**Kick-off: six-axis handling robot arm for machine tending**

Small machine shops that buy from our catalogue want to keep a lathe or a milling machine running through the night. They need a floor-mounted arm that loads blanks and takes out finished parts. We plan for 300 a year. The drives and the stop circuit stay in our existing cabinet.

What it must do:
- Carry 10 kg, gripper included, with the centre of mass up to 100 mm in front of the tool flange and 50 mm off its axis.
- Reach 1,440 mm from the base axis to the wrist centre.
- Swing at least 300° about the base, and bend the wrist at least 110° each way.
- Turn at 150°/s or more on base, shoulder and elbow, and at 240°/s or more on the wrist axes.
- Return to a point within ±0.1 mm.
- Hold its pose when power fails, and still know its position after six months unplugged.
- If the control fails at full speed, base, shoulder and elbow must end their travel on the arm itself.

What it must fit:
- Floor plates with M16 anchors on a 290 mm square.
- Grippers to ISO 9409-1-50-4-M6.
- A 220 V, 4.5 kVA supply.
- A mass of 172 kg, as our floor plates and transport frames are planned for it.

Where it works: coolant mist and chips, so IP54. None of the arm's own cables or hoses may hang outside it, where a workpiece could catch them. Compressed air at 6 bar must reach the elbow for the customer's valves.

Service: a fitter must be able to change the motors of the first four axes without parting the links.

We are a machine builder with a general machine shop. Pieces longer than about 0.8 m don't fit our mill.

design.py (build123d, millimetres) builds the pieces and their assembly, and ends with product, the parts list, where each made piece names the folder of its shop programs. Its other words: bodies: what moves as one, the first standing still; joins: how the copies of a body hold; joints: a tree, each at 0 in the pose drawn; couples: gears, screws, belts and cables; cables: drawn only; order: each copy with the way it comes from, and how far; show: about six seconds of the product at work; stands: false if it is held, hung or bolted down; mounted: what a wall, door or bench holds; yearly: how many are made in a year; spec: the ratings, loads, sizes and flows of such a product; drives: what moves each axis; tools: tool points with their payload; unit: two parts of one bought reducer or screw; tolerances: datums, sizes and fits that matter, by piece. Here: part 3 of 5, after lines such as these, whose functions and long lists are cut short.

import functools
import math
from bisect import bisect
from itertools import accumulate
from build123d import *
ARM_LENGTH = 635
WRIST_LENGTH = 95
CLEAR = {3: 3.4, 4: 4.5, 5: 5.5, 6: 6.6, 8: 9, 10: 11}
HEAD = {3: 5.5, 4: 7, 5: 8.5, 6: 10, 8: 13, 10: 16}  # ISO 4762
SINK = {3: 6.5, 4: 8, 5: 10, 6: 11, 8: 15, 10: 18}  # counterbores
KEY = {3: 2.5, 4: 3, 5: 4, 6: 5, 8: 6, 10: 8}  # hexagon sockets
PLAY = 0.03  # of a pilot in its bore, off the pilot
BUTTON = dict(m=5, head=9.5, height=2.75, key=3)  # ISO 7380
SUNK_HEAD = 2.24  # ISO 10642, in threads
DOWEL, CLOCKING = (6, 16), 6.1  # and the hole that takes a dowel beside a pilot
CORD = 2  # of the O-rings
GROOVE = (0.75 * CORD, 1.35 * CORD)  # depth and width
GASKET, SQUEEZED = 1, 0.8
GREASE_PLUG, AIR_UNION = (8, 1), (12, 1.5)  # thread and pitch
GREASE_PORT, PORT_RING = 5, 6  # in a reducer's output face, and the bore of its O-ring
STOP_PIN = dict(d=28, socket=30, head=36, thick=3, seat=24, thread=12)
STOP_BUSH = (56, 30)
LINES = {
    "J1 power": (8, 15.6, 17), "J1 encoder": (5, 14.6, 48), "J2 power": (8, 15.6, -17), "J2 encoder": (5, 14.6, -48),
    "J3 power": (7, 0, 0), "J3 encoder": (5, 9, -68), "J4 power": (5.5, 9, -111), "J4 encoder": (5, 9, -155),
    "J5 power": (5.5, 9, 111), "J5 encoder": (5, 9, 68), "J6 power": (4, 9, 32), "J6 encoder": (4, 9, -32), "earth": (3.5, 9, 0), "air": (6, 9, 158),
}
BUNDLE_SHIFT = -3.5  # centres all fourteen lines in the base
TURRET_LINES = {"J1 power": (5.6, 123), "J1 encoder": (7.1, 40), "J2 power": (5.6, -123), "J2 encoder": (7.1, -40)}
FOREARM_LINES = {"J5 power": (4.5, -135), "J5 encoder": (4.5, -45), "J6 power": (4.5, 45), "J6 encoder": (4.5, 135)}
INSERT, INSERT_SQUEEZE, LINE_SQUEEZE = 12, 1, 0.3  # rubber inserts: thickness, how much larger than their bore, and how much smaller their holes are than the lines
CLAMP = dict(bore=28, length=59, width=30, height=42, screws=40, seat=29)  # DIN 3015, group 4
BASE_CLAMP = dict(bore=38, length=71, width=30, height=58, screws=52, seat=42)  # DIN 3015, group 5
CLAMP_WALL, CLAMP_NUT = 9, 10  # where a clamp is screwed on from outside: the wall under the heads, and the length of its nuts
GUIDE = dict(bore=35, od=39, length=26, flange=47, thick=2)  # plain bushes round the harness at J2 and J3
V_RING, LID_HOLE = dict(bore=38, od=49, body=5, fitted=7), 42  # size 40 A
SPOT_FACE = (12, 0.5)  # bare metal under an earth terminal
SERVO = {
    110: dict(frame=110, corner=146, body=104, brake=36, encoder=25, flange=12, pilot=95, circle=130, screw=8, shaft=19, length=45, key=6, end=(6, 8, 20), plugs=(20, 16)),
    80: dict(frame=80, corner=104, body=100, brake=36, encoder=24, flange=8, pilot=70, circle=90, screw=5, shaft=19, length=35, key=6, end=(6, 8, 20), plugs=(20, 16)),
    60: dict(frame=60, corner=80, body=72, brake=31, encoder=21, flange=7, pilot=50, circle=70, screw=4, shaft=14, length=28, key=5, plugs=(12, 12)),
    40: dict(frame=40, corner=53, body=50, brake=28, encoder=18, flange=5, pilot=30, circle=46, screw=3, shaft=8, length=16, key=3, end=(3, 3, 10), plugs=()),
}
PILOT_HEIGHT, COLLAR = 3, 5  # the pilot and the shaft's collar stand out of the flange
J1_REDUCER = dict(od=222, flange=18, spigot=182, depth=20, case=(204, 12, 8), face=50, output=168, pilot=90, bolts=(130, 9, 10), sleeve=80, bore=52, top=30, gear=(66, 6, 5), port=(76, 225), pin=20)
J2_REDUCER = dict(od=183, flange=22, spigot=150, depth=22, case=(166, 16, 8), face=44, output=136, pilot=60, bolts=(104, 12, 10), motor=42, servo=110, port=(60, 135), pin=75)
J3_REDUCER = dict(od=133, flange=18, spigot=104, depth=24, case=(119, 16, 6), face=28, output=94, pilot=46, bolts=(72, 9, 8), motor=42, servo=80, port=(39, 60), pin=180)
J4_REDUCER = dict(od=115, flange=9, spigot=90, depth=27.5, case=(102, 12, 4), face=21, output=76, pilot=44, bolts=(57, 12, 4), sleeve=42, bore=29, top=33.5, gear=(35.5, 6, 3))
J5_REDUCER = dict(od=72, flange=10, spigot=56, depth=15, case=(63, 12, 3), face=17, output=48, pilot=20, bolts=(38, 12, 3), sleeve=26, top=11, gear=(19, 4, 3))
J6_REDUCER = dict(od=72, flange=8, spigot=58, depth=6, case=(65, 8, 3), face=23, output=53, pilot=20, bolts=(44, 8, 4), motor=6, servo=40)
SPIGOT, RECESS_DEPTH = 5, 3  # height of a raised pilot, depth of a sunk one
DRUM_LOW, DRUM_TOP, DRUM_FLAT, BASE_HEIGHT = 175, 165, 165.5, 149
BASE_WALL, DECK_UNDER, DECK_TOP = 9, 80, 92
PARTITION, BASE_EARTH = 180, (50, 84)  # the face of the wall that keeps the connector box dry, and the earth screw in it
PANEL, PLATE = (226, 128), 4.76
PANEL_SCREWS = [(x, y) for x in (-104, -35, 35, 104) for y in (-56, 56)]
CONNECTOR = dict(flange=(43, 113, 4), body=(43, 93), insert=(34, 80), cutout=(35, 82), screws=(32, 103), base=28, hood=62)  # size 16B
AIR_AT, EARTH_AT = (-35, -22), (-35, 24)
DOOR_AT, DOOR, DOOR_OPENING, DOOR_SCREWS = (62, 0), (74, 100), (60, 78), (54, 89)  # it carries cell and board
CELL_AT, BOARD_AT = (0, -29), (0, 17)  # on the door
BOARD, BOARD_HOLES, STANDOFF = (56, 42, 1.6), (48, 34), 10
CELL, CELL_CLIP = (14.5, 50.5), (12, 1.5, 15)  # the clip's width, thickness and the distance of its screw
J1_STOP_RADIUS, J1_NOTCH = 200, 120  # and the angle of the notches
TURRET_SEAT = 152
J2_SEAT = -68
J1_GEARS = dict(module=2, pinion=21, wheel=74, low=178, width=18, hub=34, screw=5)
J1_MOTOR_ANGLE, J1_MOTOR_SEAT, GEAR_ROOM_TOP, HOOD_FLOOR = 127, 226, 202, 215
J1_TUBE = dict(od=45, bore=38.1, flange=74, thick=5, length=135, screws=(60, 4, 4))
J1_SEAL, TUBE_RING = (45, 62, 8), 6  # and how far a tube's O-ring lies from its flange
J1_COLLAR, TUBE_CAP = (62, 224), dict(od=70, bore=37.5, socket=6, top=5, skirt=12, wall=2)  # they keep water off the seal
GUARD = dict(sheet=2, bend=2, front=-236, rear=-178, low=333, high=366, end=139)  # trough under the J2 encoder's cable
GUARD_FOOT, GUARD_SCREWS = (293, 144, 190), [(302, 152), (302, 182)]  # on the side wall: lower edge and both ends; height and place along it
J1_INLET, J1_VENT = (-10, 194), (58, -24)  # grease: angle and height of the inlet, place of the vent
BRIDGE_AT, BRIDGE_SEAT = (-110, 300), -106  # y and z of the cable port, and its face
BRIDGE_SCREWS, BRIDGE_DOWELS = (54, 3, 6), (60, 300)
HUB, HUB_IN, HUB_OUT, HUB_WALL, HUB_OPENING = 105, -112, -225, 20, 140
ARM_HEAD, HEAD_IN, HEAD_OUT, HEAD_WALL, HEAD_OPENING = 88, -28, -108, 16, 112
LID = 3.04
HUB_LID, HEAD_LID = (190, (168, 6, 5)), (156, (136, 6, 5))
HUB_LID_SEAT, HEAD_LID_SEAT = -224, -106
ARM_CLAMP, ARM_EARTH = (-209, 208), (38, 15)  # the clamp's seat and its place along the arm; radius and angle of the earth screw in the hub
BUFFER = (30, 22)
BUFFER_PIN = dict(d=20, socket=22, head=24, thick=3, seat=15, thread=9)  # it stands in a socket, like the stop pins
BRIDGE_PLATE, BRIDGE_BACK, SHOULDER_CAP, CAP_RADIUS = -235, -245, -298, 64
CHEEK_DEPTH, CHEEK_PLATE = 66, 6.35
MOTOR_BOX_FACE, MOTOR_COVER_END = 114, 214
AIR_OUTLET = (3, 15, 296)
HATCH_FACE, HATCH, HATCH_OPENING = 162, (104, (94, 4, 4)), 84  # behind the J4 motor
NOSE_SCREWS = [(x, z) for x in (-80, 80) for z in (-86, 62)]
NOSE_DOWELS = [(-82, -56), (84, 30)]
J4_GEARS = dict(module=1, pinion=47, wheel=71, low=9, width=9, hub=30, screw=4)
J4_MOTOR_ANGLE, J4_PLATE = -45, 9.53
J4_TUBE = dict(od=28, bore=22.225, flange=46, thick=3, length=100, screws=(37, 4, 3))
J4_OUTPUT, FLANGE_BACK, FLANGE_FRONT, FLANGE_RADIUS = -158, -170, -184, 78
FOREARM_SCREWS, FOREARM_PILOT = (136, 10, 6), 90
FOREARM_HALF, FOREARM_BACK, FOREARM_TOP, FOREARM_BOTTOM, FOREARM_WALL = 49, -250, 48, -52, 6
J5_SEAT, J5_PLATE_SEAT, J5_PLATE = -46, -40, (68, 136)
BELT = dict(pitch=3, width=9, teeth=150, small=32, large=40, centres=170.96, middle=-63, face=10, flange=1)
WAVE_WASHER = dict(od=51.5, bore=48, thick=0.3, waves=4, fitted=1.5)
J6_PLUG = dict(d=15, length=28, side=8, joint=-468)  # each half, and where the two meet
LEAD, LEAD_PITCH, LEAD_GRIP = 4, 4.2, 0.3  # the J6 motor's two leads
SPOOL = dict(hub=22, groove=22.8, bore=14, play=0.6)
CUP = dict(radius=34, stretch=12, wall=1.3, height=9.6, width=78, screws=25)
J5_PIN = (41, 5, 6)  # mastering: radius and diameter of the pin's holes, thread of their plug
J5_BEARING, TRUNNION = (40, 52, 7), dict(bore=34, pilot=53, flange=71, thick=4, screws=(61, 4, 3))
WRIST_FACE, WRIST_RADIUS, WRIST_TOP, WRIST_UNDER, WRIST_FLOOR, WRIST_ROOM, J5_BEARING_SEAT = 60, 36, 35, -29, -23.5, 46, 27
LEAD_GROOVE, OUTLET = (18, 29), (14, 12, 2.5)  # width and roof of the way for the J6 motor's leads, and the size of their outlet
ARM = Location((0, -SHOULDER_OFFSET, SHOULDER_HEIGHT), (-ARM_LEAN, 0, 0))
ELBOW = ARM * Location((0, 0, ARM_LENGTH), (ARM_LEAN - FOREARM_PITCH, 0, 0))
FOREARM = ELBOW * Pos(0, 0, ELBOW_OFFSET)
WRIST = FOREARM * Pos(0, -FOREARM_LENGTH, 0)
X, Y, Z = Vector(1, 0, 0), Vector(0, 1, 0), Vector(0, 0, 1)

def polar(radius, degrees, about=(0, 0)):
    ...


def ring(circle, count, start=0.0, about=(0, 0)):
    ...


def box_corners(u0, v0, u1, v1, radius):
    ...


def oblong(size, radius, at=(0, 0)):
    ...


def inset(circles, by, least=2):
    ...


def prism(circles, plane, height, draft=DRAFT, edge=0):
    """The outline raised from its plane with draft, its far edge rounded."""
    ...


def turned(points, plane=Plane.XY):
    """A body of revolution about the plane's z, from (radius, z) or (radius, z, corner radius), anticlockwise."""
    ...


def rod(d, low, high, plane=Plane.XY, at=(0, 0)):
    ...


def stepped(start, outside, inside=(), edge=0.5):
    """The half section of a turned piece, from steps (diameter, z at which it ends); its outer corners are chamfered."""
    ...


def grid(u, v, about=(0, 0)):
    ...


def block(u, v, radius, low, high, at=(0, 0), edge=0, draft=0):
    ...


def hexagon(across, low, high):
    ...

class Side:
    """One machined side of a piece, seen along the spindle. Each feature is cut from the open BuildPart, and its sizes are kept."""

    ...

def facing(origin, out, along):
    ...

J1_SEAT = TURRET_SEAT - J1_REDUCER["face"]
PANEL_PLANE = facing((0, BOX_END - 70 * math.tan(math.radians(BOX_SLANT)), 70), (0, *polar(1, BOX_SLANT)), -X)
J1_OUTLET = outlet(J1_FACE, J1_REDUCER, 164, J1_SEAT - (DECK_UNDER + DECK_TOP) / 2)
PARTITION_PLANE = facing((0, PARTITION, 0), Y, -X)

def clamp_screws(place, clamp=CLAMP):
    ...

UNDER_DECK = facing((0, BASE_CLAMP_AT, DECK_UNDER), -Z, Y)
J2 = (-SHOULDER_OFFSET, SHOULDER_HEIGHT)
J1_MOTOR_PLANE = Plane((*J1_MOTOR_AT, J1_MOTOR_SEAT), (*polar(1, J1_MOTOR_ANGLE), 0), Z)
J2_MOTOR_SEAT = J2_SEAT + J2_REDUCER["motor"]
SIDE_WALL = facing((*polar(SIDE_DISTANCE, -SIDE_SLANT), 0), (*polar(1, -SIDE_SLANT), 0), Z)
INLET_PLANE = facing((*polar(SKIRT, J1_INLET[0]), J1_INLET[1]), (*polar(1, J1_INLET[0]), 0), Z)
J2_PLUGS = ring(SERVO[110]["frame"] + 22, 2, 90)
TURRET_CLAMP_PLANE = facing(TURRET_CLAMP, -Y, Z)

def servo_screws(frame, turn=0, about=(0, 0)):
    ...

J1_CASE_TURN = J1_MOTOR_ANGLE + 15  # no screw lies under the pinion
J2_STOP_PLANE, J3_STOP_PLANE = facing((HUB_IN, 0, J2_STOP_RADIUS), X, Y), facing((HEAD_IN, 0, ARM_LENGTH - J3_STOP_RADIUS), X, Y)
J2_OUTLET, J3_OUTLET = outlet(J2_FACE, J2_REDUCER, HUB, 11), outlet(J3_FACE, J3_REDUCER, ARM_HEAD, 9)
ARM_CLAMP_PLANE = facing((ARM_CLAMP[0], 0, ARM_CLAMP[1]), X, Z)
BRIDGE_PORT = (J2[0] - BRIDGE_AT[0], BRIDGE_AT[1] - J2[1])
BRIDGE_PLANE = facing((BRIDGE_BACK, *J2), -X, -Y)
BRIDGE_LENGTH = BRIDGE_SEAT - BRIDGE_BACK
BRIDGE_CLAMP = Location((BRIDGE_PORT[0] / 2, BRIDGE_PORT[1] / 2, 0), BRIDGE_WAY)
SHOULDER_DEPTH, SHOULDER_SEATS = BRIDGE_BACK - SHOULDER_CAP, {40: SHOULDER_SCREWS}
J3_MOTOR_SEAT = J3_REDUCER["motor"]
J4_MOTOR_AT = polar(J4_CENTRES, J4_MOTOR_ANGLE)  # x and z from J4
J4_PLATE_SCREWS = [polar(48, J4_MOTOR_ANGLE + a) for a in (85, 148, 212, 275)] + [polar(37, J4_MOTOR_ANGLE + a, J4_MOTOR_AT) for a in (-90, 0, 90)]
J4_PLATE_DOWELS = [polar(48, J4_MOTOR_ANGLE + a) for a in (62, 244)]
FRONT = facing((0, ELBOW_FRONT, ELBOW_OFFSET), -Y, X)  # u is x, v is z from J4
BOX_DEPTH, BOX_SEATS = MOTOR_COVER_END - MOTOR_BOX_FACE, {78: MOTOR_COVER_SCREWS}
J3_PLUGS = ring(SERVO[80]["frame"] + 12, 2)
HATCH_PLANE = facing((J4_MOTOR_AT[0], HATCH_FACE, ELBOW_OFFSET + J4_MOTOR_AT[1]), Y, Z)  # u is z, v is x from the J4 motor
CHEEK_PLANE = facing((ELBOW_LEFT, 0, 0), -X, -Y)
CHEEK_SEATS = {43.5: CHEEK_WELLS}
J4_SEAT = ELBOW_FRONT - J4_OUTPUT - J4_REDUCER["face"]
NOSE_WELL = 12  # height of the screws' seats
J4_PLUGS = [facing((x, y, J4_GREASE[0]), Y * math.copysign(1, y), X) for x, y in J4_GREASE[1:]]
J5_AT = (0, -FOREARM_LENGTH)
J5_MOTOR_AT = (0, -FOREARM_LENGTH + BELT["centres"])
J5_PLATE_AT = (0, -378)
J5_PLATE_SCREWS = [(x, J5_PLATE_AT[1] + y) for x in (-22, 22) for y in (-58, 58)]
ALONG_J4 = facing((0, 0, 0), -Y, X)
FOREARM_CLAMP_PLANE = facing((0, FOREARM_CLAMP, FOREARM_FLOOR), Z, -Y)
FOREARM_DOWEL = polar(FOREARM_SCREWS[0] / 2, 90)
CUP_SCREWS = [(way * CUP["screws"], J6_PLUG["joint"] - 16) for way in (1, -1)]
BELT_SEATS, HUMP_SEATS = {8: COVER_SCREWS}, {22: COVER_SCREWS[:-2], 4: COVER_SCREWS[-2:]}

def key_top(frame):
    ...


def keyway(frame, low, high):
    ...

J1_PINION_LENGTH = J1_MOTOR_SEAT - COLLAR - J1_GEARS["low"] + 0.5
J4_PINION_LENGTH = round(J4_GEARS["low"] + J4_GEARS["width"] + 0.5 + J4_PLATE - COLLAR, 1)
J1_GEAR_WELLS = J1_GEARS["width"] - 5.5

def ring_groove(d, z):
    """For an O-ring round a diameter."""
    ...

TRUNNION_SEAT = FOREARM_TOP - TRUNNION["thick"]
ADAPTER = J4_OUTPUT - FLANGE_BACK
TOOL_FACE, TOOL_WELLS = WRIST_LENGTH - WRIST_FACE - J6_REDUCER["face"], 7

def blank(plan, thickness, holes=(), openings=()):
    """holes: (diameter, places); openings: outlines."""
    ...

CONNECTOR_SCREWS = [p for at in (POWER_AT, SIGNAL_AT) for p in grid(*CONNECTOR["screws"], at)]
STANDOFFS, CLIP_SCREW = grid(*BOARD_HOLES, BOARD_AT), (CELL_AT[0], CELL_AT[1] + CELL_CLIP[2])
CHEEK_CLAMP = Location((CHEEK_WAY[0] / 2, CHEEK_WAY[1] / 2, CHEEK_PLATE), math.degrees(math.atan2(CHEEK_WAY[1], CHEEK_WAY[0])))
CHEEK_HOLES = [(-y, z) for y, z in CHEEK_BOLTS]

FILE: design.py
@functools.cache
def make_battery_gasket():
    return blank(oblong(DOOR, 6), GASKET, [(CLEAR[4], grid(*DOOR_SCREWS))], [oblong(DOOR_OPENING, 6)])


# ======== Inserts, of sheet rubber: each line has a hole of its own, into which it is laid through a knife cut; the cuts are not drawn

def insert_blank(clamp):
    return blank([(0, 0, (clamp["bore"] + INSERT_SQUEEZE) / 2)], INSERT)


def insert(piece, clamp, places, shift=0):
    """places: line -> radius and angle of its hole."""
    with BuildPart() as rubber:
        add(insert_blank(clamp))
        face = Side(piece, "jig", Plane.XY, "")
        for line, at in places.items():
            face.holes(line, [polar(*at, (shift, 0))], round(LINES[line][0] - LINE_SQUEEZE, 1), INSERT, 0)
    return rubber.part


def bundle(*without):
    return {line: sizes[1:] for line, sizes in LINES.items() if line not in without}


@functools.cache
def make_base_insert():
    return insert("base insert", BASE_CLAMP, bundle(), BUNDLE_SHIFT)


@functools.cache
def make_port_insert():
    return insert("port insert", BASE_CLAMP, bundle(*TURRET_LINES))


@functools.cache
def make_turret_insert():
    return insert("turret insert", CLAMP, TURRET_LINES)


@functools.cache
def make_shoulder_insert():
    return insert("shoulder insert", CLAMP, bundle(*TURRET_LINES))


@functools.cache
def make_cheek_insert():
    return insert("cheek insert", CLAMP, bundle(*TURRET_LINES, "earth"))


@functools.cache
def make_forearm_insert():
    return insert("forearm insert", CLAMP, FOREARM_LINES)


# ======== Printed pieces

@functools.cache
def make_tube_cap():
    """It sits on the end of the J1 tube, at z = 0: its mouth guides the harness, and its skirt hangs over the turret's collar."""
    rim, wall, socket = TUBE_CAP["od"] / 2, TUBE_CAP["wall"], J1_TUBE["od"] / 2 + 0.1
    with BuildPart() as cap:
        add(turned([(TUBE_CAP["bore"] / 2, 0), (socket, 0), (socket, -TUBE_CAP["socket"]), (socket + wall, -TUBE_CAP["socket"]), (socket + wall, 0), (rim - wall, -2), (rim - wall, -TUBE_CAP["skirt"]),
                    (rim, -TUBE_CAP["skirt"]), (rim, 0, 2), (socket + wall, TUBE_CAP["top"], 3), (TUBE_CAP["bore"] / 2, TUBE_CAP["top"], 4)]))
    return cap.part


# The J6 motor's leads cross J5 as a clock spring, one above the other: 300 mm of each lie in two turns between the spool, which turns with the wrist, and the cup.
# Wound tight they make 2.36 turns and against the cup 1.4, so they follow J5 to 165 degrees each way by bending, and nothing twists.
COIL_START, COIL_END = (SPOOL["groove"] + LEAD) / 2, CUP["radius"] - LEAD / 2
MOTOR_SIDE = SERVO[40]["frame"] / 2
LEAD_FOOT, COIL_LEVEL = MOTOR_SIDE + OUTLET[2], FOREARM_TOP + 0.2 + LEAD_PITCH


def on_spool(degrees, above=0, radius=COIL_START):
    """A point of the quarter circle, wrapped round the spool, on which the leads rise from the outlet."""
    rise = COIL_LEVEL - LEAD_FOOT
    along, up = polar(rise + above, 180 - degrees, (rise, LEAD_FOOT))
    return Vector(*polar(radius, math.degrees(along / COIL_START) - 90), up)


@functools.cache
def make_lead_spool():
    """It stands on the J6 motor, astride the outlet, and runs in the trunnion's bore; its groove grips both leads."""
    od, half = TRUNNION["bore"] - SPOOL["play"], (LEAD_PITCH + LEAD - LEAD_GRIP) / 2
    sections = [Wire.make_polygon([on_spool(a, *p) for p in ((-half, SPOOL["groove"] / 2), (-half, od / 2 + 2), (half, od / 2 + 2), (half, SPOOL["groove"] / 2))]) for a in range(-6, 91, 8)]
    with BuildPart() as spool:
        add(turned(stepped(MOTOR_SIDE, [(od, FOREARM_TOP - 0.3), (SPOOL["hub"], FOREARM_TOP + CUP["height"] - 0.4)], [(SPOOL["bore"], FOREARM_TOP + CUP["height"] - 0.4)])))
        add([Solid.make_loft(sections), block(OUTLET[0] + 0.4, od / 2, 0.5, MOTOR_SIDE, LEAD_FOOT + 0.3, (0, -od / 4 - 3))], mode=Mode.SUBTRACT)
    return spool.part


LEAD_TURN = J5_AT[1] + CUP["stretch"] + CUP["radius"] + LEAD  # where the leads cross behind the cup
LEAD_BEND = 3 * LEAD


@functools.cache
def make_lead_cup():
    """Open side down on the forearm. A slot grips the leads where they leave it, and its saddle holds their plugs."""
    room = [(*J5_AT, CUP["radius"]), (0, J5_AT[1] + CUP["stretch"], CUP["radius"])]
    height, top, side, r, loose = CUP["height"], CUP["height"] + CUP["wall"], J6_PLUG["side"], J6_PLUG["d"] / 2, LEAD / 2 + 0.6
    start, end = J6_PLUG["joint"] - J6_PLUG["length"], J6_PLUG["joint"] - 10
    with BuildPart() as cup:
        add([prism(inset(room, -CUP["wall"]), Plane.XY, top, 0), prism(box_corners(-CUP["width"] / 2, J5_AT[1], CUP["width"] / 2, end, 6), Plane.XY, top, 0)])
        add(prism(box_corners(-side - r - 2, 1, side + r + 2, 2 * r + 2.5, 6), Plane.XZ.offset(-end), end - start - 4, 0))  # saddle
        add([prism(room, Plane.XY, height, 0), prism([(COIL_END, y, (LEAD - LEAD_GRIP) / 2) for y in (J5_AT[1] + CUP["stretch"], LEAD_TURN)], Plane.XY, height, 0),
             prism([(COIL_END, LEAD_TURN - LEAD_BEND, loose), (COIL_END, LEAD_TURN, loose), (COIL_END - LEAD_BEND, LEAD_TURN, loose)], Plane.XY, height, 0),
             prism(box_corners(-side - loose, LEAD_TURN - loose, COIL_END, start + 2, 2), Plane.XY, height, 0)], mode=Mode.SUBTRACT)
        add([prism([(way * side, 0, r), (way * side, r, r)], Plane.XZ.offset(-end), end - start + 0.5, 0) for way in (1, -1)], mode=Mode.SUBTRACT)
        add([rod(CLEAR[4], 0, top, at=p) for p in CUP_SCREWS], mode=Mode.SUBTRACT)
    return cup.part


# ======== Circuit board

@functools.cache
def make_battery_board():
    return blank(oblong(BOARD, 2), BOARD[2], [(3.2, grid(*BOARD_HOLES))])


# ======== Servo motors: the flange seats on z = 0, the shaft points down, and the sockets stand on -x

GAP = 0.2  # between the fixed and the turning parts of a bought unit


def sockets(frame):
    """Size and place of the power socket and the encoder socket."""
    s = SERVO[frame]
    places = ((-0.09 * frame, s["body"] - 0.16 * frame), (0.14 * frame, s["body"] + s["brake"] + s["encoder"] / 2))
    return [(size, facing((-frame / 2, y, z), -X, -Z)) for size, (y, z) in zip(s["plugs"], places)]


def socket(size, plane, sunk):
    return turned(stepped(-sunk, [(size + 3, 2), (size, 0.6 * size)], [(0, 3), (size - 4, 0.6 * size)], 0.3), plane)


def servo_body(frame, low, high):
    """A square whose corners are cut back for the flange's screws."""
    s = SERVO[frame]
    with BuildPart() as body:
        add(block(frame, frame, 1, low, high))
        add(rod(s["circle"], low, high), mode=Mode.INTERSECT)
        add([rod(SINK[s["screw"]] + 1, low, high, at=p) for p in servo_screws(frame)], mode=Mode.SUBTRACT)
    return body.part


def rotor_steps(frame, gap=0):
    s = SERVO[frame]
    neck, end = s["shaft"] + 5 + 2 * gap, s["body"] + s["brake"]
    return [(neck, 0.2 * s["body"] - gap), (0.55 * frame + 2 * gap, 0.85 * s["body"] + gap), (neck, end - 12 - gap), (0.6 * frame + 2 * gap, end - 7 + gap),
            (s["shaft"] / 2 + 2 * gap, end + 7 - gap), (0.45 * frame + 2 * gap, end + 9 + gap)]  # magnets, brake disc, code disc


def rotor_room(frame):
    return turned(stepped(-COLLAR, rotor_steps(frame, GAP), edge=0.1))


@functools.cache
def make_servo_stator(frame):
    s = SERVO[frame]
    with BuildPart() as stator:
        add(block(frame, frame, 1, 0, s["flange"]))
        add(rod(s["corner"], 0, s["flange"]), mode=Mode.INTERSECT)
        add([servo_body(frame, s["flange"], s["body"]), turned(stepped(-PILOT_HEIGHT, [(s["pilot"] - PLAY, 1)]))])
        with Locations([Rot(0, 0, a) for a in (0, 90, 270)]):  # cooling grooves
            with Locations([(frame / 2, k * frame / 8, (s["flange"] + s["body"]) / 2) for k in (-1.5, -0.5, 0.5, 1.5)]):
                Box(frame / 20, frame / 20, 0.6 * s["body"], mode=Mode.SUBTRACT)
        add(socket(*sockets(frame)[0], 2) if s["plugs"] else Solid.make_box(OUTLET[2], *OUTLET[:2], Plane((-frame / 2 - OUTLET[2], -OUTLET[0] / 2, s["body"] - OUTLET[1]))))  # or the outlet of its leads
        add([rotor_room(frame), *(rod(CLEAR[s["screw"]], 0, s["flange"], at=p) for p in servo_screws(frame))], mode=Mode.SUBTRACT)
        if s["plugs"]:
            add(turned([(r, z) for r, z in ((s["pilot"] / 2 + 1.5, 0), (s["pilot"] / 2 + 1.5 + GROOVE[1], 0), (s["pilot"] / 2 + 1.5 + GROOVE[1], GROOVE[0]), (s["pilot"] / 2 + 1.5, GROOVE[0]))]), mode=Mode.SUBTRACT)
    return stator.part


@functools.cache
def make_servo_brake(frame):
    s = SERVO[frame]
    with BuildPart() as brake:
        add(servo_body(frame, s["body"], s["body"] + s["brake"]))
        add(rotor_room(frame), mode=Mode.SUBTRACT)
    return brake.part


@functools.cache
def make_servo_encoder(frame):
    s = SERVO[frame]
    low, radius = s["body"] + s["brake"], 0.41 * frame
    with BuildPart() as encoder:
        add(turned([(0, low), (radius, low), (radius - 1, low + s["encoder"], 0.05 * frame), (0, low + s["encoder"])]))
        if s["plugs"]:
            add(socket(*sockets(frame)[1], 0.2 * frame))
        add(rotor_room(frame), mode=Mode.SUBTRACT)
    return encoder.part


def end_thread(frame):
    """Where the thread in the shaft's end starts and ends."""
    m, grip, length = SERVO[frame]["end"]
    return -SERVO[frame]["length"], length - grip + m / 2 - SERVO[frame]["length"]


@functools.cache
def make_servo_rotor(frame):
    s = SERVO[frame]
    width = s["key"] - PLAY
    with BuildPart() as rotor:
        add(turned(stepped(-s["length"], [(s["shaft"] - PLAY / 2, -COLLAR), *rotor_steps(frame)], edge=0.4)))
        add(prism([(0, 1.5 + width / 2 - s["length"], width / 2), (0, -COLLAR - 1 - width / 2, width / 2)], Plane.YZ, key_top(frame), 0))  # its key, DIN 6885 A
        if "end" in s:
            add(rod(s["end"][0], *end_thread(frame)), mode=Mode.SUBTRACT)
    return rotor.part

PLUG_AXIS, PLUG_HEIGHT, PLUG_REACH, PLUG_LENGTH = 1.1, 1.55, 1.6, 2.5  # in socket diameters


@functools.cache
def make_plug(size, angled=True):
    """A plug with a coupling nut; its cable leaves along +x if it is angled, else along +z."""
    height = (PLUG_HEIGHT if angled else PLUG_LENGTH) * size
    with BuildPart() as plug:
        add(turned(stepped(2.5, [(size + 4, 0.6 * size + 2), (size, height)], [(size, 0.6 * size), (0, height)], 0.8)))
        if angled:
            add(turned(stepped(0, [(0.7 * size, size), (0.8 * size, PLUG_REACH * size)]), facing((0, 0, PLUG_AXIS * size), X, Y)))
    return plug.part


# ======== Reducers: the case seats on z = 0, the output looks up and the input down

def output_steps(unit, gap=0):
    """The output, with the race of its bearing."""
    d = unit["output"] + 2 * gap
    return [(d + 3, 6 + gap), (d, unit["face"])]


def input_steps(unit, gap=0):
    """Where the input starts, and its steps."""
    start = -unit["top"] if "top" in unit else COLLAR + 0.5 - unit["motor"]
    d = unit["sleeve"] if "top" in unit else SERVO[unit["servo"]]["shaft"] + 2 * SERVO[unit["servo"]]["key"] + 2
    collar = [(d + 2 * gap, 3 - gap), (d + 3 + 2 * gap, 5 + gap)] * ("top" in unit)  # the others come and go with their motor
    return start, [*collar, (d + 2 * gap, unit["face"] - 6 + gap)]


def reducer_threads(unit):
    """The tapped holes of case, output and input: (thread, places, from z, to z)."""
    (circle, count, m), face = unit["bolts"], unit["face"]
    holes = dict(case=[], output=[(m, ring(circle, count), face, face - round(2.2 * m))], input=[])
    if "gear" in unit:
        holes["input"].append((unit["gear"][2], ring(*unit["gear"][:2]), -unit["top"], 10 - unit["top"]))
    if unit is J1_REDUCER:
        holes["output"].append((J1_TUBE["screws"][2], ring(*J1_TUBE["screws"][:2], 45), face + SPIGOT, face + SPIGOT - 9))
    if unit is J6_REDUCER:
        holes["case"].append((SERVO[40]["screw"], servo_screws(40, -180 / unit["case"][1]), -unit["depth"], 6.5 - unit["depth"]))
    return holes


def tapped(unit, part):
    return [rod(m, low, high, at=p) for m, places, low, high in reducer_threads(unit)[part] for p in places]


REDUCERS = {1: J1_REDUCER, 2: J2_REDUCER, 3: J3_REDUCER, 4: J4_REDUCER, 5: J5_REDUCER, 6: J6_REDUCER}
J5_WELLS, SPIGOT_RING = -6, 10  # seats of the J5 case's sunk screws; how far a case's O-ring lies from its flange


@functools.cache
def make_reducer_case(axis):
    unit = REDUCERS[axis]
    (circle, count, m), spigot, depth = unit["case"], unit["spigot"] - PLAY, unit["depth"]
    with BuildPart() as case:
        if unit is J5_REDUCER:  # its flange is on the input's side
            add(turned(stepped(-unit["flange"], [(unit["od"], 0), (spigot, depth)])))
            add([rod(HEAD[m] + 0.5, -unit["flange"], J5_WELLS, at=p) for p in ring(circle, count)], mode=Mode.SUBTRACT)
        else:
            add(turned(stepped(-depth, [(spigot, 0), (unit["od"], unit["flange"]), (spigot, unit["face"] - 2)], edge=0.8)))
        if axis <= 4:
            add(ring_groove(unit["spigot"], -SPIGOT_RING), mode=Mode.SUBTRACT)
        if unit is J6_REDUCER:
            add(rod(SERVO[40]["pilot"], -depth, PILOT_HEIGHT + 0.5 - depth), mode=Mode.SUBTRACT)
        add([turned(stepped(2 - GAP, output_steps(unit, GAP), edge=0.1)), turned(stepped(-60, input_steps(unit, GAP)[1], edge=0.1))], mode=Mode.SUBTRACT)
        add([*tapped(unit, "case"), *(rod(CLEAR[m], 0, -unit["flange"] if unit is J5_REDUCER else unit["flange"], at=p) for p in ring(circle, count))], mode=Mode.SUBTRACT)
    return case.part


@functools.cache
def make_reducer_output(axis):
    unit = REDUCERS[axis]
    sunk, face = axis in (4, 6), unit["face"]
    with BuildPart() as output:
        add(turned(stepped(2, output_steps(unit) + [(unit["pilot"] - PLAY, face + SPIGOT)] * (not sunk))))
        add([turned(stepped(0, input_steps(unit, GAP)[1], edge=0.1)), *tapped(unit, "output")], mode=Mode.SUBTRACT)
        if sunk:
            add(rod(unit["pilot"], face - RECESS_DEPTH, face), mode=Mode.SUBTRACT)
        if "bore" in unit:
            add(rod(J1_TUBE["od"] if unit is J1_REDUCER else unit["bore"], 0, face + SPIGOT), mode=Mode.SUBTRACT)
        if "port" in unit:
            add([rod(GREASE_PORT, 0, face, at=polar(*unit["port"])), rod(CLOCKING, face - DOWEL[1] / 2 - 0.5, face, at=polar(unit["bolts"][0] / 2, unit["pin"]))], mode=Mode.SUBTRACT)
    return output.part


PULLEY_BORE = 10


@functools.cache
def make_reducer_input(axis):
    unit = REDUCERS[axis]
    start, steps = input_steps(unit)
    with BuildPart() as shaft:
        add(turned(stepped(start, [(steps[0][0] - PLAY, steps[0][1]), *steps[1:]])))
        if "servo" in unit:  # it is keyed to the motor's shaft, and a screw draws it tight against the shaft's end
            servo = SERVO[unit["servo"]]
            end, (m, grip, _) = servo["length"] - unit["motor"], servo["end"]
            add([rod(servo["shaft"], start, end), keyway(unit["servo"], start, end), rod(CLEAR[m], end, end + grip), rod(SINK[m], end + grip, unit["face"])], mode=Mode.SUBTRACT)
        elif "bore" in unit:
            add([rod(unit["bore"], start, unit["face"]), *tapped(unit, "input")], mode=Mode.SUBTRACT)
        else:
            add(turned(stepped(start - 6, [(PULLEY_BORE - PLAY, start + 1)])))
            add(tapped(unit, "input"), mode=Mode.SUBTRACT)
    return shaft.part


# ======== Belt drive, HTD 3M: the large pulley stands at the origin, and the small one on +x

BELT_RADII = [BELT[size] * BELT["pitch"] / (2 * math.pi) for size in ("large", "small")]
BELT_SLANT = math.asin((BELT_RADII[0] - BELT_RADII[1]) / BELT["centres"])
BELT_RUN = BELT["centres"] * math.cos(BELT_SLANT)
BELT_BACK, BELT_LAND, BELT_TOOTH = 0.8, 0.38, (1.0, 0.5, 1.15)  # from the pitch line; a tooth's half widths and depth
PULLEY_HALF, PULLEY_HUB, PULLEY_WELLS = BELT["face"] / 2 + BELT["flange"], 30, -2.5
PULLEY_TURNS = [math.degrees(math.pi / 2 - BELT_SLANT + BELT_RUN % BELT["pitch"] * k / r) for k, r in enumerate(BELT_RADII)]  # a groove takes a tooth
SMALL_PULLEY_END = J5_PLATE_SEAT - COLLAR - BELT["middle"]
PULLEY_SCREW = facing((PULLEY_HUB / 2, 0, (PULLEY_HALF + SMALL_PULLEY_END) / 2), X, Z)


def on_belt(s, out):
    """The point s along the pitch line, clockwise from the top of the large pulley, and out from it."""
    for centre, start, (radius, other), turn in ((0, math.pi / 2 - BELT_SLANT, BELT_RADII, math.pi - 2 * BELT_SLANT), (BELT["centres"], BELT_SLANT - math.pi / 2, BELT_RADII[::-1], math.inf)):
        if s < BELT_RUN:
            return polar(s, math.degrees(start) - 90, polar(radius + out, math.degrees(start), (centre, 0)))
        if (s := s - BELT_RUN) < other * turn:
            return polar(other + out, math.degrees(start - s / other), (BELT["centres"] - centre, 0))
        s -= other * turn


@functools.cache
def make_belt():
    root, crest, depth = BELT_TOOTH
    length = BELT["teeth"] * BELT["pitch"]
    inside = [on_belt((k * BELT["pitch"] + s) % length, -BELT_LAND - deep) for k in range(BELT["teeth"]) for s, deep in ((-root, 0), (-crest, depth), (crest, depth), (root, 0))]
    with BuildPart() as belt:
        add(prism([(0, 0, BELT_RADII[0] + BELT_BACK), (BELT["centres"], 0, BELT_RADII[1] + BELT_BACK)], Plane.XY.offset(-BELT["width"] / 2), BELT["width"], 0))
        extrude(Face(Wire.make_polygon(inside)), amount=BELT["width"], both=True, mode=Mode.SUBTRACT)
    return belt.part


def pulley(teeth):
    """Centred on z = 0, with a groove on +x."""
    radius, (root, crest, depth) = teeth * BELT["pitch"] / (2 * math.pi) - BELT_LAND, BELT_TOOTH
    groove = ((-root - 0.1, 0), (-crest - 0.1, depth + 0.1), (crest + 0.1, depth + 0.1), (root + 0.1, 0))
    with BuildPart() as wheel:
        extrude(Face(Wire.make_polygon([polar(radius - deep, 360 * k / teeth + math.degrees(s / radius)) for k in range(teeth) for s, deep in groove])), amount=PULLEY_HALF, both=True)
        add([rod(2 * radius + 4, way * BELT["face"] / 2, way * PULLEY_HALF) for way in (1, -1)])
    return wheel.part


@functools.cache
def make_motor_pulley():
    with BuildPart() as wheel:
        add([pulley(BELT["small"]), rod(PULLEY_HUB, PULLEY_HALF, SMALL_PULLEY_END)])
        add([rod(SERVO[60]["shaft"], -PULLEY_HALF, SMALL_PULLEY_END), keyway(60, -PULLEY_HALF, SMALL_PULLEY_END), rod(4, key_top(60) - PULLEY_HUB / 2, 1, PULLEY_SCREW)], mode=Mode.SUBTRACT)
    return wheel.part


@functools.cache
def make_reducer_pulley():
    circle, count, m = J5_REDUCER["gear"]
    with BuildPart() as wheel:
        add(pulley(BELT["large"]))
        add(rod(PULLEY_BORE, -PULLEY_HALF, PULLEY_HALF), mode=Mode.SUBTRACT)
        add([rod(d, -PULLEY_HALF, top, at=p) for p in ring(circle, count) for d, top in ((CLEAR[m], PULLEY_HALF), (SINK[m], PULLEY_WELLS))], mode=Mode.SUBTRACT)
    return wheel.part


# ======== Small bought pieces

@functools.cache
def make_cap_screw(m, length):
    with BuildPart() as screw:
        add(turned([(0, -length), (0.38 * m, -length), (m / 2, 0.12 * m - length), (m / 2, 0), (HEAD[m] / 2, 0), (HEAD[m] / 2, 0.9 * m), (HEAD[m] / 2 - 0.1 * m, m), (0, m)]))
        add(hexagon(KEY[m], 0.45 * m, m), mode=Mode.SUBTRACT)
    return screw.part


@functools.cache
def make_button_screw(length):
    m, head, height = BUTTON["m"], BUTTON["head"], BUTTON["height"]
    with BuildPart() as screw:
        with BuildSketch(Plane.XZ):
            with BuildLine():
                Polyline((0.2 * head, height), (0, height), (0, -length), (0.38 * m, -length), (m / 2, 0.12 * m - length), (m / 2, 0), (head / 2, 0), (head / 2, 0.15 * height))
                ThreePointArc((head / 2, 0.15 * height), (0.37 * head, 0.68 * height), (0.2 * head, height))
            make_face()
        revolve(axis=Axis.Z)
        add(hexagon(BUTTON["key"], 0.25 * height, height), mode=Mode.SUBTRACT)
    return screw.part


@functools.cache
def make_sunk_screw(m, length):
    head = SUNK_HEAD * m / 2
    with BuildPart() as screw:
        add(turned([(0, -length), (0.38 * m, -length), (m / 2, 0.12 * m - length), (m / 2, m / 2 - head), (head, 0), (0, 0)]))
        add(hexagon(2 * m / 3, -0.37 * m, 0), mode=Mode.SUBTRACT)
    return screw.part


@functools.cache
def make_headless_screw(m, length, key):
    with BuildPart() as screw:
        add(turned([(0, -length), (0.38 * m, -length), (m / 2, 0.12 * m - length), (m / 2, 0), (0, 0)]))
        add(hexagon(key, -0.45 * length, 0), mode=Mode.SUBTRACT)
    return screw.part


@functools.cache
def make_dowel():
    with BuildPart() as pin:
        add(turned(stepped(0, [DOWEL], edge=0.6)))
    return pin.part


LOCK_WASHER = (4.1, 7.6, 0.9)  # DIN 127 B, M4


@functools.cache
def make_lock_washer():
    bore, od, thick = LOCK_WASHER
    with BuildPart() as washer:
        add(rod(od, 0, thick) - rod(bore, 0, thick))
        with Locations(Location((od / 2, 0, thick / 2), (30, 0, 0))):
            Box(od / 2, 0.3, 4 * thick, mode=Mode.SUBTRACT)
    return washer.part


@functools.cache
def make_o_ring(bore):
    with BuildPart() as seal:
        Torus((bore + CORD) / 2, CORD / 2)
    return seal.part


@functools.cache
def make_lip_seal(d, od, width):
    """DIN 3760; the grease is at +z, and a dust lip is not drawn"""
    shell = [(0.93, 0), (1, 0.1), (1, 0.9), (0.93, 1), (0.76, 1), (0.72, 0.95), (0.72, 0.28)]
    lip = [(0.3, 0.28), (0.25, 0.42), (0.4, 0.6), (0.4, 0.8), (0.3, 0.95), (0.23, 0.95), (0, 0.72), (0.2, 0.28), (0.22, 0)]
    with BuildPart() as seal:
        with BuildSketch(Plane.XZ):
            Polygon(*[(d / 2 + a * (od - d) / 2, b * width) for a, b in shell], *[(d / 2 + a * width, b * width) for a, b in lip], align=None)
        revolve(axis=Axis.Z)
    return seal.part


BALL, BALLS, BALL_CIRCLE = 3, 28, (J5_BEARING[0] + J5_BEARING[1]) / 2


@functools.cache
def make_bearing_ring(outer):
    d, od, width = J5_BEARING
    outside, inside = (od, BALL_CIRCLE + 0.6 * BALL) if outer else (BALL_CIRCLE - 0.6 * BALL, d)
    with BuildPart() as race:
        add(turned(stepped(0, [(outside, width)], [(inside, width)], 0.3)))
        with Locations((0, 0, width / 2)):
            Torus(BALL_CIRCLE / 2, 0.52 * BALL, mode=Mode.SUBTRACT)
    return race.part


@functools.cache
def make_bearing_balls():
    middle = J5_BEARING[2] / 2
    with BuildPart() as balls:  # balls and cage are one body, and the seals are left off
        add(turned(stepped(middle - 0.6, [(BALL_CIRCLE + 1, middle + 1.8)], [(BALL_CIRCLE - 1, middle + 1.8)], 0.1)))  # cage
        with Locations([(*p, middle) for p in ring(BALL_CIRCLE, BALLS)]):
            Sphere(BALL / 2)
    return balls.part


@functools.cache
def make_wave_washer():
    """Its crests stand 0.1 into the faces that it presses on."""
    thick, waves, fitted = WAVE_WASHER["thick"], WAVE_WASHER["waves"], WAVE_WASHER["fitted"]
    middle = (fitted - thick) / 2
    rims = [Edge.make_spline([Vector(*p, middle + (middle + 0.1) * math.cos(k * math.pi / 4)) for k, p in enumerate(ring(WAVE_WASHER[d], 8 * waves))], periodic=True) for d in ("od", "bore")]
    with BuildPart() as washer:
        add(Solid.extrude(Face.make_surface_from_curves(*rims), (0, 0, thick)))
    return washer.part


@functools.cache
def make_buffer():
    with BuildPart() as buffer:
        add(turned(stepped(0, [BUFFER], [(BUFFER_PIN["d"], BUFFER[1])])))
    return buffer.part


@functools.cache
def make_stop_bush():
    with BuildPart() as bush:
        add(turned(stepped(0, [STOP_BUSH], [(STOP_PIN["d"], STOP_BUSH[1])], 2)))
    return bush.part


@functools.cache
def make_guide_bush():
    """Its flange seats on z = 0."""
    with BuildPart() as bush:
        add(turned(stepped(GUIDE["thick"] - GUIDE["length"], [(GUIDE["od"], 0), (GUIDE["flange"], GUIDE["thick"])], [(GUIDE["bore"], GUIDE["thick"])], 0.8)))
    return bush.part


@functools.cache
def make_v_ring():
    """Its back lies on z = 0; it is stretched onto its bush, and its lip stands 0.5 into the face that it runs on."""
    bore, rim, body, lip = V_RING["bore"] / 2, V_RING["od"] / 2, -V_RING["body"], -V_RING["fitted"] - 0.5
    with BuildPart() as seal:
        add(turned([(bore, 0), (bore, body - 0.6), (rim - 0.6, lip), (rim, lip + 0.8), (bore + 1.5, body + 0.4), (rim, body + 1.2), (rim - 1, 0)]))
    return seal.part


@functools.cache
def make_harness_clamp(in_base=False, nuts=False):
    sizes = BASE_CLAMP if in_base else CLAMP
    holes = ((CLEAR[6], 0, sizes["height"] - CLAMP_NUT), (6, 0, sizes["height"])) if nuts else ((CLEAR[6], 0, sizes["height"]), (SINK[6], sizes["seat"], sizes["height"]))
    with BuildPart() as clamp:  # the harness runs along x; the two halves and the plate with the nuts are one body
        add(block(sizes["width"], sizes["length"], 6, 0, sizes["height"]))
        add(rod(sizes["bore"], -sizes["width"], sizes["width"], Plane.YZ, (0, sizes["height"] / 2)), mode=Mode.SUBTRACT)
        add([rod(*hole, at=p) for p in clamp_screws(Pos(), sizes) for hole in holes], mode=Mode.SUBTRACT)
    return clamp.part


@functools.cache
def make_j6_socket():
    """The harness's half, along +z from the joint."""
    d, length = J6_PLUG["d"], J6_PLUG["length"]
    with BuildPart() as socket:
        add(turned(stepped(-8, [(d - 0.5, 4), (d - 3, length - 8), (7, length)], [(10, 0), (0, length)])))
    return socket.part


@functools.cache
def make_j6_plug():
    """The motor's half."""
    d, length = J6_PLUG["d"], J6_PLUG["length"]
    with BuildPart() as plug:
        add(turned(stepped(-length, [(d, -8.5), (10 - PLAY, 0)])))
    return plug.part


INSERT_DEPTH = PLATE + 14


@functools.cache
def make_connector_base():
    """The bulkhead housing with its insert and its two locking levers."""
    (width, length, thick), body, height = CONNECTOR["flange"], CONNECTOR["body"], CONNECTOR["base"]
    with BuildPart() as base:
        add([block(width, length, 4, 0, thick), block(*body, 5, thick, height), block(*CONNECTOR["insert"], 3, -INSERT_DEPTH, height + 12)])
        for x in (-width / 2 - 2.5, width / 2):
            add([prism([(way * 20, 16, 6), (way * 30, height + 10, 5)], Plane.YZ.offset(x), 2.5, 0) for way in (1, -1)])
        add([rod(CLEAR[4], 0, thick, at=p) for p in grid(*CONNECTOR["screws"])], mode=Mode.SUBTRACT)
    return base.part


@functools.cache
def make_connector_hood():
    low, high = CONNECTOR["base"], CONNECTOR["base"] + CONNECTOR["hood"]
    with BuildPart() as hood:
        add([block(*CONNECTOR["body"], 7, low, high, edge=4, draft=2), hexagon(32, high, high + 8)])
        add(turned([(0, high), (15, high), (15, high + 26, 6), (0, high + 26)]))  # cable gland
        add([block(*CONNECTOR["insert"], 3, low, low + 12), rod(18, high + 10, high + 26)], mode=Mode.SUBTRACT)
    return hood.part


UNION = (8, 18, 15)  # thread length, and how far it stands in and out


@functools.cache
def make_air_union():
    thread, inside, outside = UNION
    with BuildPart() as union:
        add([turned(stepped(-inside, [(10, -thread), (AIR_UNION[0], 1), (13, outside - 3), (10, outside)])), hexagon(17, 0, 5)])
        add(rod(4, -inside, outside), mode=Mode.SUBTRACT)
        add(rod(6, 2, outside), mode=Mode.SUBTRACT)
    return union.part


@functools.cache
def make_standoff():
    with BuildPart() as standoff:
        add([hexagon(5.5, 0, STANDOFF), rod(3, -4, 0)])
        add(rod(3, STANDOFF - 6, STANDOFF), mode=Mode.SUBTRACT)
    return standoff.part


@functools.cache
def make_cell():
    with BuildPart() as cell:
        add(turned(stepped(-CELL[1] / 2, [(CELL[0], CELL[1] / 2 - 1.5), (5, CELL[1] / 2)])))
    return cell.part


@functools.cache
def make_cell_clip():
    """The cell lies along x, and the screw stands on -y."""
    width, thick, screw = CELL_CLIP
    centre = (0, CELL[0] / 2 + thick)
    with BuildPart() as clip:
        add([rod(CELL[0] + 2 * thick, -width / 2, width / 2, Plane.YZ, centre), block(width, screw + 6, 2, 0, thick, (0, -screw / 2 - 2))])
        add([rod(CELL[0], -width, width, Plane.YZ, centre), rod(CLEAR[4], 0, thick, at=(0, -screw))], mode=Mode.SUBTRACT)
    return clip.part


TERMINAL = (0.8, 18, 2.9)  # thickness, reach, and height of its barrel


@functools.cache
def make_ring_terminal():
    thick, reach, height = TERMINAL
    with BuildPart() as terminal:
        add([prism([(0, 0, 4), (0, 3.7, 2)], Plane.XY, thick, 0), block(4, reach - 10, 0.5, 0.6, 0.6 + thick, (0, reach / 2 - 0.6)), rod(4.5, -reach, 8 - reach, Plane.XZ, (0, height))])
        add(rod(4.3, 0, thick), mode=Mode.SUBTRACT)
    return terminal.part


# ======== Where the pieces stand

def place(origin, out, along):
    return facing(origin, out, along).location


def lift(z):
    return Pos(0, 0, z)


def spots(frame, z, points, down=False):
    return [frame * Pos(*p, z) * Rot(180 * down, 0, 0) for p in points]


WORLD, FLIP = Pos(), Rot(180, 0, 0)
ON_GASKET, UNDER_COVER = lift(SQUEEZED), lift(-(GASKET + SQUEEZED) / 2)
REAR = PANEL_PLANE.location * ON_GASKET
BRIDGE, CHEEK, NOSE = BRIDGE_PLANE.location, ELBOW * CHEEK_PLANE.location, ELBOW * FRONT.location
HUB_SIDE, HEAD_SIDE = ARM * place((HUB_LID_SEAT, 0, 0), -X, Z) * ON_GASKET, ARM * place((HEAD_LID_SEAT, 0, ARM_LENGTH), -X, Z) * ON_GASKET
HATCH_SIDE, DOOR_SIDE = ELBOW * HATCH_PLANE.location * ON_GASKET, REAR * Pos(*DOOR_AT, PLATE) * ON_GASKET
SHOULDER_SIDE, CHEEK_SIDE = BRIDGE * ON_GASKET, CHEEK * lift(CHEEK_PLATE) * ON_GASKET
BOX_SIDE = ELBOW * Plane.YZ.offset(MOTOR_BOX_FACE).location * ON_GASKET
BELT_SIDE, HUMP_SIDE = FOREARM * lift(FOREARM_BOTTOM) * Rot(0, 180, 0) * ON_GASKET, FOREARM * lift(FOREARM_TOP) * ON_GASKET
DRIVE = FOREARM * place((*J5_AT, BELT["middle"]), Z, Y)
ADAPTER_PLACE = NOSE * lift(J4_SEAT + J4_REDUCER["face"])
TRUNNION_PLACE, BEARING_PLACE = WRIST * lift(TRUNNION_SEAT), WRIST * lift(J5_BEARING_SEAT)
TOOL = WRIST * ALONG_J4.offset(WRIST_LENGTH - TOOL_FACE).location
BOARD_PLACE = DOOR_SIDE * Pos(*BOARD_AT, -STANDOFF) * FLIP
CELL_PLACE = DOOR_SIDE * Pos(*CELL_AT) * FLIP
EARTHS = [REAR * Pos(*EARTH_AT, SPOT_FACE[1]) * FLIP, PARTITION_PLANE.location * Location((-BASE_EARTH[0], BASE_EARTH[1], -SPOT_FACE[1]), 90),
          ARM * place((HUB_IN - HUB_WALL, 0, 0), -X, Z) * Location((*polar(*ARM_EARTH), 0), ARM_EARTH[1] - 90)]  # on plate, base and upper arm

OUTPUT = {1: place((0, 0, TURRET_SEAT), -Z, Y), 2: ARM * place((J2_SEAT, 0, 0), -X, Z), 3: ARM * place((0, 0, ARM_LENGTH), -X, Z),
          4: NOSE * lift(J4_SEAT), 5: WRIST * place((0, 0, J5_SEAT), Z, Y), 6: WRIST * ALONG_J4.offset(WRIST_FACE).location * Rot(0, 0, 180 / J6_REDUCER["case"][1])}
CASE = {**OUTPUT, 1: OUTPUT[1] * Rot(0, 0, 90 - J1_CASE_TURN), 2: place((J2_SEAT, *J2), -X, Z), 3: ELBOW * place((0, 0, 0), -X, Z)}
MOTOR_FRAME = {1: 110, 2: 110, 3: 80, 4: 60, 5: 60, 6: 40}
MOTOR = {1: J1_MOTOR_PLANE.location, 2: place((J2_MOTOR_SEAT, *J2), X, Z), 3: ELBOW * place((J3_MOTOR_SEAT, 0, 0), X, -Y),
         4: NOSE * Location((*J4_MOTOR_AT, -J4_PLATE), J4_MOTOR_ANGLE - 90) * FLIP, 5: FOREARM * place((*J5_MOTOR_AT, J5_PLATE_SEAT), Z, -Y),
         6: WRIST * place((0, J6_REDUCER["motor"] - WRIST_FACE, 0), Y, -Z)}
MOTOR_PULLEY = DRIVE * Location((BELT["centres"], 0, 0), PULLEY_TURNS[1])
REDUCER_PULLEY = DRIVE * Rot(0, 0, PULLEY_TURNS[0])
ROTOR = {**MOTOR, 4: MOTOR[4] * Rot(0, 0, -90), 5: MOTOR_PULLEY * lift(J5_PLATE_SEAT - BELT["middle"])}
J1_GEAR = Location((0, 0, J1_GEARS["low"]), J1_MOTOR_ANGLE)
J4_GEAR = NOSE * Location((0, 0, J4_GEARS["low"]), J4_MOTOR_ANGLE)
INPUT = {**{axis: MOTOR[axis] * lift(-REDUCERS[axis]["motor"]) * FLIP for axis in (2, 3, 6)},
         1: J1_GEAR * lift(TURRET_SEAT - J1_GEARS["low"]) * FLIP, 4: J4_GEAR * lift(J4_SEAT - J4_GEARS["low"]), 5: REDUCER_PULLEY * lift(J5_SEAT - BELT["middle"])}
J1_PINION, J4_PINION = MOTOR[1] * lift(-COLLAR - J1_PINION_LENGTH), ROTOR[4] * lift(-COLLAR - J4_PINION_LENGTH)
J1_TUBE_PLACE, J4_TUBE_PLACE = OUTPUT[1] * lift(J1_REDUCER["face"] + SPIGOT), ADAPTER_PLACE * lift(ADAPTER)
J5_PLATE_PLACE = FOREARM * Pos(*J5_PLATE_AT, J5_PLATE_SEAT - PLATE)
CUP_PLACE = FOREARM * lift(FOREARM_TOP)
J6_PLUGS = [CUP_PLACE * place((way * J6_PLUG["side"], J6_PLUG["joint"], J6_PLUG["d"] / 2), Y, X) for way in (1, -1)]  # power, encoder
PLUG_TURNS, STRAIGHT = {1: (0, 90), 4: (-90, -90)}, [(1, 0), (3, 0), (5, 0), (5, 1)]  # axis and socket of the straight plugs
PLUG = {axis: [MOTOR[axis] * plane.location * Rot(0, 0, turn) for (_, plane), turn in zip(sockets(frame), PLUG_TURNS.get(axis, (0, 0)))] for axis, frame in MOTOR_FRAME.items()}
STOPS, J3_BUFFER = [Pos(0, J1_STOP_RADIUS, BASE_HEIGHT), ARM * J2_STOP_PLANE.location], ARM * J3_STOP_PLANE.location
CLAMPS = [BRIDGE * BRIDGE_CLAMP, CHEEK * CHEEK_CLAMP, FOREARM * FOREARM_CLAMP_PLANE.location]
WALL_CLAMPS = [TURRET_CLAMP_PLANE.location, ARM * ARM_CLAMP_PLANE.location]
GUIDES, V_RINGS = [BRIDGE, CHEEK * lift(CHEEK_PLATE)], [BRIDGE * lift(BRIDGE_BACK - BRIDGE_PLATE), CHEEK]
AIR_UNIONS = [REAR * Pos(*AIR_AT, PLATE), ELBOW * Pos(AIR_OUTLET)]
GREASE_PLUGS = [INLET_PLANE.location * lift(-0.5), Pos(*J1_VENT, HOOD_FLOOR), *spots(CASE[2], 0.5 - J2_REDUCER["motor"], J2_PLUGS, True), *spots(CASE[3], 0.5 - J3_REDUCER["motor"], J3_PLUGS, True),
                *(frame * plane.location * lift(-1.5) for frame, plane in ((WORLD, J1_OUTLET), (ARM, J2_OUTLET), (ARM, J3_OUTLET), *((NOSE, plane) for plane in J4_PLUGS)))]
PORT_RINGS = [OUTPUT[axis] * Pos(*polar(*REDUCERS[axis]["port"]), REDUCERS[axis]["face"] + GROOVE[0] / 2) for axis in (1, 2, 3)]
J5_PIN_PLUG = WRIST * Pos(0, J5_PIN[0], FOREARM_BOTTOM) * FLIP
DOWELS = [spot * lift(-DOWEL[1] / 2) for spot in (
    *spots(NOSE, 0, NOSE_DOWELS + J4_PLATE_DOWELS), *(OUTPUT[axis] * Pos(*polar(REDUCERS[axis]["bolts"][0] / 2, REDUCERS[axis]["pin"]), REDUCERS[axis]["face"]) for axis in (1, 2, 3)),
    *spots(ADAPTER_PLACE, ADAPTER, [FOREARM_DOWEL]), *spots(place((BRIDGE_SEAT, *BRIDGE_AT), -X, Z), 0, [polar(BRIDGE_SCREWS[0] / 2, a) for a in BRIDGE_DOWELS]))]


def case_screws(axis):
    return spots(CASE[axis], J5_WELLS if axis == 5 else REDUCERS[axis]["flange"], ring(*REDUCERS[axis]["case"][:2]), axis == 5)


def output_screws(axis, grip):
    return spots(OUTPUT[axis], REDUCERS[axis]["face"] + grip, ring(*REDUCERS[axis]["bolts"][:2]))


def motor_screws(axis):
    return spots(MOTOR[axis], SERVO[MOTOR_FRAME[axis]]["flange"], servo_screws(MOTOR_FRAME[axis]))


def end_screw(axis):
    servo = SERVO[MOTOR_FRAME[axis]]
    m, grip, length = servo["end"]
    return m, length, f"J{axis} rotor", spots(ROTOR[axis], -servo["length"] - grip, [(0, 0)], True)


def flange_screws(frame, sizes):
    return spots(frame, sizes["thick"], ring(*sizes["screws"][:2], 45))


def cover_screws(frame, seats):
    return [spot for seat, points in seats.items() for spot in spots(frame, seat, points)]


# Cap screws, ISO 4762, class 12.9, on the lids button heads, ISO 7380, and in the trunnion and the wall clamps countersunk ones, ISO 10642: thread, length, the body that they belong to, places
SCREWS = {
    "J1 carrier screw": (10, 35, "base", output_screws(1, J1_SEAT - DECK_UNDER - 2)),
    "J1 case screw": (8, 30, "turret", case_screws(1)),
    "J1 gear screw, thread lock": (5, 16, "J1 input", spots(J1_GEAR, J1_GEAR_WELLS, ring(*J1_REDUCER["gear"][:2]))),
    "J1 tube screw": (4, 12, "base", flange_screws(J1_TUBE_PLACE, J1_TUBE)),
    "J1 motor screw": (8, 25, "turret", motor_screws(1)),
    "J1 stop screw, thread lock": (8, 65, "base", [STOPS[0] * lift(STOP_PIN["seat"])]),
    "J2 case screw": (8, 35, "turret", case_screws(2)),
    "J2 carrier screw": (10, 35, "arm", output_screws(2, HUB_WALL)),
    "J2 motor screw": (8, 20, "turret", motor_screws(2)),
    "J2 stop screw, thread lock": (8, 65, "arm", [STOPS[1] * lift(STOP_PIN["seat"])]),
    "J3 buffer screw, thread lock": (8, 45, "arm", [J3_BUFFER * lift(BUFFER_PIN["seat"])]),
    **{f"J{axis} end screw, thread lock": end_screw(axis) for axis in (2, 3, 6)},
    "J3 case screw": (6, 30, "elbow", case_screws(3)),
    "J3 carrier screw": (8, 30, "arm", output_screws(3, HEAD_WALL)),
    "J3 motor screw": (5, 16, "elbow", motor_screws(3)),
    "Nose screw": (8, 25, "elbow", spots(NOSE, NOSE_WELL, NOSE_SCREWS)),
    "J4 case screw": (4, 20, "elbow", case_screws(4)),
    "J4 output screw, thread lock": (4, 20, "forearm", output_screws(4, ADAPTER)),
    "J4 gear screw, thread lock": (3, 16, "J4 input", spots(J4_GEAR, 0, ring(*J4_REDUCER["gear"][:2]), True)),
    "J4 tube screw": (3, 10, "forearm", flange_screws(J4_TUBE_PLACE, J4_TUBE)),
    "J4 motor screw, thread lock": (4, 16, "elbow", motor_screws(4)),
    "J4 plate screw": (4, 16, "elbow", spots(NOSE, -J4_PLATE, J4_PLATE_SCREWS, True)),
    "Forearm screw": (FOREARM_SCREWS[2], 25, "forearm", spots(ADAPTER_PLACE, J4_OUTPUT - FLANGE_FRONT, ring(*FOREARM_SCREWS[:2]))),
    "J5 case screw": (3, 12, "forearm", case_screws(5)),
    "J5 output screw": (3, 12, "wrist", output_screws(5, WRIST_FLOOR - WRIST_UNDER)),
    "J5 pulley screw, thread lock": (3, 16, "J5 input", spots(REDUCER_PULLEY, PULLEY_WELLS, ring(*J5_REDUCER["gear"][:2]), True)),
    "J5 motor screw": (4, 12, "forearm", motor_screws(5)),
    "J5 plate screw": (4, 12, "forearm", spots(FOREARM, J5_PLATE_SEAT - PLATE, J5_PLATE_SCREWS, True)),
    "Trunnion screw": (3, 10, "forearm", flange_screws(TRUNNION_PLACE, TRUNNION)),
    "J6 case screw": (3, 16, "wrist", case_screws(6)),
    "J6 motor screw": (3, 10, "wrist", motor_screws(6)),
    "Tool flange screw, thread lock": (4, 14, "flange", output_screws(6, TOOL_WELLS)),
    "Lead cup screw": (4, 20, "forearm", spots(CUP_PLACE, CUP["height"] + CUP["wall"], CUP_SCREWS)),
    "Forearm clamp screw": (6, 40, "forearm", spots(CLAMPS[2], CLAMP["seat"], clamp_screws(WORLD))),
    "Turret clamp screw": (6, 50, "turret", spots(WALL_CLAMPS[0], -CLAMP_WALL, clamp_screws(WORLD), True)),
    "Guard screw": (5, 10, "turret", spots(SIDE_WALL.location, GUARD["sheet"], GUARD_SCREWS)),
    "Arm clamp screw": (6, 50, "arm", spots(WALL_CLAMPS[1], -CLAMP_WALL, clamp_screws(WORLD), True)),
    "Hatch screw": (4, 10, "elbow", spots(HATCH_SIDE, LID, ring(*HATCH[1][:2], 45))),
    "Door screw": (4, 10, "base", spots(DOOR_SIDE, PLATE, grid(*DOOR_SCREWS))),
    "Hub lid screw": (5, 12, "arm", spots(HUB_SIDE, LID, ring(*HUB_LID[1][:2], 30))),
    "Head lid screw": (5, 12, "arm", spots(HEAD_SIDE, LID, ring(*HEAD_LID[1][:2], 30))),
    "Bridge screw": (6, 20, "turret", spots(BRIDGE, 8 - BRIDGE_LENGTH, ring(*BRIDGE_SCREWS[:2], 90, BRIDGE_PORT))),
    "Bridge clamp screw": (6, 40, "turret", spots(CLAMPS[0], CLAMP["seat"], clamp_screws(WORLD))),
    "Shoulder cover screw": (5, 50, "turret", cover_screws(SHOULDER_SIDE, SHOULDER_SEATS)),
    "Cheek plate screw, thread lock": (6, 20, "elbow", spots(CHEEK, CHEEK_PLATE, CHEEK_HOLES)),
    "Cheek clamp screw": (6, 35, "elbow", spots(CLAMPS[1], CLAMP["seat"], clamp_screws(WORLD))),
    "Cheek cover screw": (5, 50, "elbow", cover_screws(CHEEK_SIDE, CHEEK_SEATS)),
    "Motor cover screw": (6, 90, "elbow", cover_screws(BOX_SIDE, BOX_SEATS)),
    "Belt cover screw": (4, 16, "forearm", cover_screws(BELT_SIDE, BELT_SEATS)),
    "Hump cover screw": (4, 30, "forearm", cover_screws(HUMP_SIDE, HUMP_SEATS)[:-2]),

    "Hump nose screw": (4, 12, "forearm", cover_screws(HUMP_SIDE, HUMP_SEATS)[-2:]),
    "Connector plate screw": (5, 12, "base", spots(REAR, PLATE, PANEL_SCREWS)),
    "Connector screw": (4, 8, "base", spots(REAR, PLATE + CONNECTOR["flange"][2], CONNECTOR_SCREWS)),
    "Board screw": (3, 6, "base", spots(BOARD_PLACE, BOARD[2], grid(*BOARD_HOLES))),
    "Base clamp screw": (6, 50, "base", spots(UNDER_DECK.location, BASE_CLAMP["seat"], clamp_screws(WORLD, BASE_CLAMP))),
    "Clip screw": (4, 6, "base", spots(DOOR_SIDE, -CELL_CLIP[1], [CLIP_SCREW], True)),
    **{f"{name} earth screw": (4, 6, body, [spot * lift(TERMINAL[0] + LOCK_WASHER[2])]) for name, body, spot in zip(("Plate", "Base", "Arm"), ("base", "base", "arm"), EARTHS)},
}
STANDARDS = {"Hub lid screw": "ISO7380", "Head lid screw": "ISO7380", **dict.fromkeys(("Trunnion screw", "Turret clamp screw", "Arm clamp screw"), "ISO10642")}


def screws(name):
    m, length, _, places = SCREWS[name]
    kinds = {"ISO7380": lambda m, length: make_button_screw(length), "ISO10642": make_sunk_screw, None: make_cap_screw}
    return [spot * kinds[STANDARDS.get(name)](m, length) for spot in places]


def case_ring(axis):
    return round(REDUCERS[axis]["spigot"] - 2 * GROOVE[0])


def tube_ring(tube):
    return round(tube["od"] - 2 * GROOVE[0])


def motor_ring(frame):
    return SERVO[frame]["pilot"] + 3


ON_SPIGOT, ON_TUBE, IN_FLANGE = lift(-SPIGOT_RING), lift(-TUBE_RING), lift(GROOVE[0] - CORD / 2)


# ======== Harness: a way is a list of corners (body, point, bend radius)

def way(body, frame, radius, *points):
    return [(body, (frame * Pos(*p)).position, radius) for p in points]


def heading(frame, along=Z):
    return (frame * Pos(along)).position - frame.position


def rounded(vector, digits=2):
    return [round(v, digits) + 0 for v in vector]
